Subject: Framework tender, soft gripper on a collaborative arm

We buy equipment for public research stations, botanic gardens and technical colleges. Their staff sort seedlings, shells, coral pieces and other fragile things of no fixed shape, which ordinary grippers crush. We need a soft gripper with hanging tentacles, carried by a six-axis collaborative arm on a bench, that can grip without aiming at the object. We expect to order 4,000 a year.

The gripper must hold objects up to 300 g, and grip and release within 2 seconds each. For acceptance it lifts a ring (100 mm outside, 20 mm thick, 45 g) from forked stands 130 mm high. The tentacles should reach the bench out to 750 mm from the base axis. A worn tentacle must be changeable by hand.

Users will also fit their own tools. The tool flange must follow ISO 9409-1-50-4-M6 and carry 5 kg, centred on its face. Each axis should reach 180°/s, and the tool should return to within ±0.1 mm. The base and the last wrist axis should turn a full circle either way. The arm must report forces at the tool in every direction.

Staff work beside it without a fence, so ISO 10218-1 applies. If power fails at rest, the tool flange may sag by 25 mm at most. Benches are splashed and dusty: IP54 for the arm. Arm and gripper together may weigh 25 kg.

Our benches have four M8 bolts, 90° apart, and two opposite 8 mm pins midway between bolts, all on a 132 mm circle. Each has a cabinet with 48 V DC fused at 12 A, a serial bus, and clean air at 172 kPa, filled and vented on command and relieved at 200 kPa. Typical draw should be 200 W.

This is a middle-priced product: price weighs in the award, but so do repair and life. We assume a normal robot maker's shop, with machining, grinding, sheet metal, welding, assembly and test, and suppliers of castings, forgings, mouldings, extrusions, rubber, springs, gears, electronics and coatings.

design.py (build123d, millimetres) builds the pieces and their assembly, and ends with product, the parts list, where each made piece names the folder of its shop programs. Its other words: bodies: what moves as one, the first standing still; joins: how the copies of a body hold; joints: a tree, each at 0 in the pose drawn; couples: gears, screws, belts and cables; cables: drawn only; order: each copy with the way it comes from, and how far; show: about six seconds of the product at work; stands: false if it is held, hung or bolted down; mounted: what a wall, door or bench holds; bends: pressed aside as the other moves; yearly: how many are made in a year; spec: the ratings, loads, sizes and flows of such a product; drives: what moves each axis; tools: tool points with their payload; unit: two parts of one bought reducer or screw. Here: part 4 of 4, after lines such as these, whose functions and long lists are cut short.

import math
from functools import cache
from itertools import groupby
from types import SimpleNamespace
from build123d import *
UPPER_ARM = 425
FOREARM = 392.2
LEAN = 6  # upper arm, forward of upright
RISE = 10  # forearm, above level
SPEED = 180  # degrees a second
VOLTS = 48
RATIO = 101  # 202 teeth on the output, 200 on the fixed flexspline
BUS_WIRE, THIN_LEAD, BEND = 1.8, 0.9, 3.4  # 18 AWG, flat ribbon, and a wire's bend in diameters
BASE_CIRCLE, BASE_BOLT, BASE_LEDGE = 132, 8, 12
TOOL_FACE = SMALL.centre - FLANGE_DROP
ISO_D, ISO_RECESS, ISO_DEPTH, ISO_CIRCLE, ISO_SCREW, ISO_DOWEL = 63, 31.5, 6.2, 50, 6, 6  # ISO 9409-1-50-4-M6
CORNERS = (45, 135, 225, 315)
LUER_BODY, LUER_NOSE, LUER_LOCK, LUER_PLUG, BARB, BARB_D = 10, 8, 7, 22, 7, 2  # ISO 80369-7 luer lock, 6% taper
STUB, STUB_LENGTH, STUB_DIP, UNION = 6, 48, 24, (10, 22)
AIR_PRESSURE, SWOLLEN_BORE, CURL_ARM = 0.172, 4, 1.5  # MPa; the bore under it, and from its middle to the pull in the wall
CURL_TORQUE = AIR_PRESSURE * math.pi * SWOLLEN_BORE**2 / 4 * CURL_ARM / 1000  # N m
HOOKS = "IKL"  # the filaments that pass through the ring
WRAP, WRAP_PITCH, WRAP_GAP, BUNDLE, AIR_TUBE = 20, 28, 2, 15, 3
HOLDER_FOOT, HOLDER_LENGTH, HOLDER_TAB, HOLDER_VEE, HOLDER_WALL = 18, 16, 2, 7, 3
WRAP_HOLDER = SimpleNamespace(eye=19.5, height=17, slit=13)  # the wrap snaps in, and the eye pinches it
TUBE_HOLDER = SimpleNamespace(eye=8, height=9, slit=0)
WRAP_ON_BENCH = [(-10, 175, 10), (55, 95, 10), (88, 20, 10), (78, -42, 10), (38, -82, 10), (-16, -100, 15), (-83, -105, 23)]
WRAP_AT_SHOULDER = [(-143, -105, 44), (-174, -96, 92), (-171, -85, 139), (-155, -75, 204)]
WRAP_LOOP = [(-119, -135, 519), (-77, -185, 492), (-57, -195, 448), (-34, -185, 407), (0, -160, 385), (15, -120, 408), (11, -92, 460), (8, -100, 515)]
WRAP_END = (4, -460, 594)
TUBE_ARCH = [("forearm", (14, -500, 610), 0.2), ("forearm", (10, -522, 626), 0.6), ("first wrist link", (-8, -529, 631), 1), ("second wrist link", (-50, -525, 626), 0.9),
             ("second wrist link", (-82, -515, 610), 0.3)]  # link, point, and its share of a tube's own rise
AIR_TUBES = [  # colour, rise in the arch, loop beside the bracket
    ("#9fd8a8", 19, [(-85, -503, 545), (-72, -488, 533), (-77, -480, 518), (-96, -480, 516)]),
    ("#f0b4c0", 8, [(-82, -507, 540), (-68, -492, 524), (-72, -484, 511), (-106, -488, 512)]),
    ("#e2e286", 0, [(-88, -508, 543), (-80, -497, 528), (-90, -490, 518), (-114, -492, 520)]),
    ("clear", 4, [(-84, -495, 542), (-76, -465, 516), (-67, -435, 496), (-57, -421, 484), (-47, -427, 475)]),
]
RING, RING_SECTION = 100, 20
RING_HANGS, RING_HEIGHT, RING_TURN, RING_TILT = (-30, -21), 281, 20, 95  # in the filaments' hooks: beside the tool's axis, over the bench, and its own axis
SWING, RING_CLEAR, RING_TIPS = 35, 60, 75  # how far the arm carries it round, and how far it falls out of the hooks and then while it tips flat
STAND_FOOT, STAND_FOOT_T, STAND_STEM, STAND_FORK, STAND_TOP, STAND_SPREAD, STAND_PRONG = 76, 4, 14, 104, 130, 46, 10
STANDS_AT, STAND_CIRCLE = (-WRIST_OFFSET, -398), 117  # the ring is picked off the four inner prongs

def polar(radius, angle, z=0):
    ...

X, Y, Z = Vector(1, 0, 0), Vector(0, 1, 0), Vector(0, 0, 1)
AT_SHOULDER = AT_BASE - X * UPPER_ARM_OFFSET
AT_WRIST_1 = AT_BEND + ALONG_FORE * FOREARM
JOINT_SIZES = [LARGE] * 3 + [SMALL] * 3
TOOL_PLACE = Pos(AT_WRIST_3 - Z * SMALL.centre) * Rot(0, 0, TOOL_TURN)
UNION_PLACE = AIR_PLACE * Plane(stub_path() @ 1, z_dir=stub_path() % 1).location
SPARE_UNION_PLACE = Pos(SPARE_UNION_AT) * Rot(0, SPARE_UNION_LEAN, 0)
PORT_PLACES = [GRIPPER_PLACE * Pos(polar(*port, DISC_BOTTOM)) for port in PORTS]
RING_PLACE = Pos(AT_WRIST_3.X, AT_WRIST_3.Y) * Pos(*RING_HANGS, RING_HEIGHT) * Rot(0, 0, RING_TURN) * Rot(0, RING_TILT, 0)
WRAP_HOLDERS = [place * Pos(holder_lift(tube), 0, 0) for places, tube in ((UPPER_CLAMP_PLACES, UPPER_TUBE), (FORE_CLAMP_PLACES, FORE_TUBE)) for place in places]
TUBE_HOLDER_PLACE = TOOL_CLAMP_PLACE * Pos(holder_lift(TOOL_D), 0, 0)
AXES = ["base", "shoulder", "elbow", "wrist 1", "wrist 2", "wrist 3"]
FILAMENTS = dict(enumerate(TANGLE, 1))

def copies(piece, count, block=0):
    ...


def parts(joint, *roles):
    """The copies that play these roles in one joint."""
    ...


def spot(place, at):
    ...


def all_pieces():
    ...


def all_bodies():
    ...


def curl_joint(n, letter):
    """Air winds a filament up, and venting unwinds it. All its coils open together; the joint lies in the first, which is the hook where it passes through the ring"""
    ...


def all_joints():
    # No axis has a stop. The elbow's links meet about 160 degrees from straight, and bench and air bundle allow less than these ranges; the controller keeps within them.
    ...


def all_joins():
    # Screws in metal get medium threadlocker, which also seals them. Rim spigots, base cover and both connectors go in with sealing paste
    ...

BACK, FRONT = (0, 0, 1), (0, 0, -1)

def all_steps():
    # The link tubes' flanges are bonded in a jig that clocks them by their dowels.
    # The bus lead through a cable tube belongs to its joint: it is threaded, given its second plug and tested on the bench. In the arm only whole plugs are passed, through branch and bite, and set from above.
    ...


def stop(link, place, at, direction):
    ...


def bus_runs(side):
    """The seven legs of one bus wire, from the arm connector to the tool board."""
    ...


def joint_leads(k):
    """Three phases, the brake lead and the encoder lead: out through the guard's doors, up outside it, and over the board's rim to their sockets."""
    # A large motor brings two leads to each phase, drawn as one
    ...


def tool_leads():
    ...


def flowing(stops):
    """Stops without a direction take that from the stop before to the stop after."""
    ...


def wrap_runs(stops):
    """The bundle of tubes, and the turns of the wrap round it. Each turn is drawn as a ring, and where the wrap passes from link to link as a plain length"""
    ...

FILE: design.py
def air_runs():
    """The spiral wrap from the bench to the forearm's end, and the four tubes that leave it there."""
    eyes = [[stop(link, place, (WRAP_HOLDER.height, 0, end * HOLDER_LENGTH / 2), BACK) for end in (-1, 1)] for link, place in zip(["upper arm"] * 2 + ["forearm"] * 2, WRAP_HOLDERS)]
    wrap = [*[("foot", at) for at in WRAP_ON_BENCH], *[("upper arm", at) for at in WRAP_AT_SHOULDER], *eyes[0], *eyes[1], *[("upper arm", at) for at in WRAP_LOOP[:3]],
            *[("forearm", at) for at in WRAP_LOOP[3:]], *eyes[2], *eyes[3], ("forearm", WRAP_END)]
    runs = wrap_runs(flowing(wrap))
    for (colour, arch, loop), angle, union in zip(AIR_TUBES, CORNERS, (SPARE_UNION_PLACE, None, None, UNION_PLACE)):
        side, up, _ = polar(AIR_TUBE * 0.75, angle)
        tube = [stop("forearm", Pos(WRAP_END), (side, 0, up), (0, -1, 0)), *[(link, Vector(at) + Z * arch * part + Y * side) for link, at, part in TUBE_ARCH],
                *[stop("tool", TUBE_HOLDER_PLACE, (TUBE_HOLDER.height + up, side, end * HOLDER_LENGTH / 2), FRONT) for end in (1, -1)], *[("tool", at) for at in loop]]
        if union is not None:
            tube += [stop("tool", union, (0, 0, z), FRONT) for z in (UNION[1], 4)]
        runs.append((AIR_TUBE, colour, flowing(tube)))
    return runs


def tool_moved(forward, up):
    """The three parallel axes that shift the tool so far and keep it plumb."""
    wrist = AT_WRIST_1 - AT_SHOULDER
    out, high = forward - wrist.Y, up + wrist.Z
    bend = math.acos((out**2 + high**2 - UPPER_ARM**2 - FOREARM**2) / (2 * UPPER_ARM * FOREARM))
    tilt = math.degrees(math.atan2(out, high) - math.atan2(FOREARM * math.sin(bend), UPPER_ARM + FOREARM * math.cos(bend)))
    shoulder, elbow = tilt - LEAN, math.degrees(bend) - (90 - RISE - LEAN)
    return {axis: round(angle, 1) or 0 for axis, angle in (("shoulder", shoulder), ("elbow", elbow), ("wrist 1", -shoulder - elbow))}


def all_moves():
    """Carry the ring round, vent, and let it fall on the stands; then lower the filaments to it, inflate them, and lift it again."""
    ring, stands = RING_PLACE.position, Vector(STANDS_AT)
    out = math.sqrt(stands.length**2 - ring.X**2)
    turn = math.degrees(math.atan2(stands.Y, stands.X) - math.atan2(-out, ring.X))
    lying = STAND_TOP + RING_SECTION / 2 + 1 - ring.Z
    fall = RING_CLEAR + RING_TIPS
    low, middle, release, above = [tool_moved(out + ring.Y, lying + lift) for lift in (0, RING_TIPS, fall, fall + RING_CLEAR)]
    vented, inflated = [{f"curl {n}": curl_joint(n, letter)["range"][end] for n, letter in FILAMENTS.items()} for end in (0, 1)]
    moves = [({"base": -SWING, "wrist 2": 10, "wrist 3": 90, **tool_moved(40, 60)}, 0.9), ({"base": round(turn, 1), "wrist 2": 0, "wrist 3": 0, **above}, 0.9), (release, 0.5),
             (vented, 0.5), ({"ring.slide": RING_CLEAR}, 0.2), ({"ring.slide": fall, "ring.turn": RING_TILT}, 0.3), ({"ring.slide": RING_TIPS, **middle}, 0.4), ({"ring.slide": 0, **low}, 0.4),
             (inflated, 0.6), ({"ring.turn": 0, **release}, 0.7), ({"base": 0, **tool_moved(0, 0)}, 0.7)]
    return [{"move": move, "seconds": seconds} for move, seconds in moves]

def all_cables():
    runs = [(BUS_WIRE, colour, stops) for side, colour in zip((-1, 0, 1), ("red", "blue", "black")) for stops in bus_runs(side)]
    runs += [lead for k in range(len(AXES)) for lead in joint_leads(k)] + tool_leads() + air_runs()
    return [{"d": d, "finish": colour if colour == "clear" else f"{colour} plastic", "through": stops} for d, colour, stops in runs]


product = {
    "name": "Tentacle gripper on a six-axis collaborative arm",
    "yearly": 4000,
    "pieces": all_pieces(),
    "bodies": all_bodies(),
    "joins": all_joins(),
    "joints": all_joints(),
    "couples": [{"follows": f"{axis} rotor", "drive": axis, "ratio": sign * RATIO, "between": parts(k, "wave generator", moved), "unit": True}
                for k, (axis, (sign, moved)) in enumerate(zip(AXES, [(-1, "flexspline")] * 2 + [(1, "circular spline")] * 4))],
    "drives": [{"joint": axis, "by": parts(k, "stator", "rotor"), "rated": size.rated, "peak": size.peak, "speed": SPEED, "brake": True} for k, (axis, size) in enumerate(zip(AXES, JOINT_SIZES))]
    + [{"joint": f"{axis} brake", "by": parts(k, "brake solenoid", "brake pin"), "rated": 2, "peak": 4, "speed": 100} for k, axis in enumerate(AXES)]  # the coil only pulls, a spring pushes
    + [{"joint": f"curl {n}", "by": [f"Filament {letter}-1", f"Tip seal-{n}"], "rated": round(CURL_TORQUE, 3), "peak": round(CURL_TORQUE, 3), "speed": 360}
       for n, letter in FILAMENTS.items()],  # each filament is its own air actuator, and one valve works them all
    "bends": [[f"Filament {letter}-1", "Ring-1"] for letter in HOOKS],  # vented, they are limp, and the falling ring draws them straight
    "tools": [{"on": "Tool flange-1", "at": spot(TOOL_PLACE, (0, 0, TOOL_FACE)), "payload_kg": 5}],
    # Rails. 48 V, 12 A at most, fused in the cabinet, at the arm connector. It is an isolated extra-low voltage, so the links need no protective bond; the shell ties the base to the cable's screen.
    # Red and black run from board to board, each as two 18 AWG wires on two contacts of a six-way Micro-Fit plug (6 A a contact) up to the tool board's 1 A fuse; drawn as one wire each
    # The blue RS-485 pair runs beside them, has a TVS array at each socket and ends in 120 ohms on the tool board; it is drawn as one wire
    # Each drive board makes 12 V, 0.5 A, and from that, with a second step-down converter, 3.3 V, 0.15 A for its two controllers and the encoders.
    # Gate drivers and brake get their 12 V through a switch that the second controller holds; it listens to bus, encoders, the bridge's thermistor and the first controller, and drops out on any fault.
    # Motor: three phases from the board's bridge, 20 A peak on two Mini-Fit contacts each in axes 1 to 3, and 5 A in axes 4 to 6. Each shunt is read by an amplifier through two tracks of its own.
    # Brake: black lead from a low-side switch with its diode. Motor encoder, absolute: grey lead to the controller's SPI. Output encoder: two heads soldered under the board.
    # The controller stores each axis's whole turns as the rail falls, and the brake keeps them while it is off.
    # The tool board makes 12 V, 0.6 A for the M8 socket, and 3.3 V for its controller and the force sensor; a grey lead reaches each.
    # The stop button is on the cabinet's pendant. The motors brake, then the cabinet cuts the 48 V: the bridges go dead and the springs throw in all six brake pins.
    # Air: 172 kPa from the pressure controller off the bench, which holds the fill valve, the vent valve and a 200 kPa relief valve, through the clear tube in the spiral wrap to the union.
    # The green, pink and yellow tubes are spare channels.
    "cables": all_cables(),
    "order": all_steps(),
    "show": all_moves(),
    "stands": False,
    "mounted": ["Base-1", *copies("Stand", 4)],  # the base is bolted to the bench, the stands are taped to it
    "spec": {
        "grams": 21400,
        "volts": VOLTS, "watts": 200, "ip": 54,
        "flows": [{"of": "air", "bar": round(10 * AIR_PRESSURE, 2), "in": spot(UNION_PLACE, (0, 0, 2)), "out": spot(PORT_PLACES[0], (0, 0, -LUER_PLUG - BARB - 2)), "bore": 1}],
        "mates": [["Base-1", f"PCD {BASE_CIRCLE}"], ["Tool flange-1", f"PCD {ISO_CIRCLE}"]],
    },
}
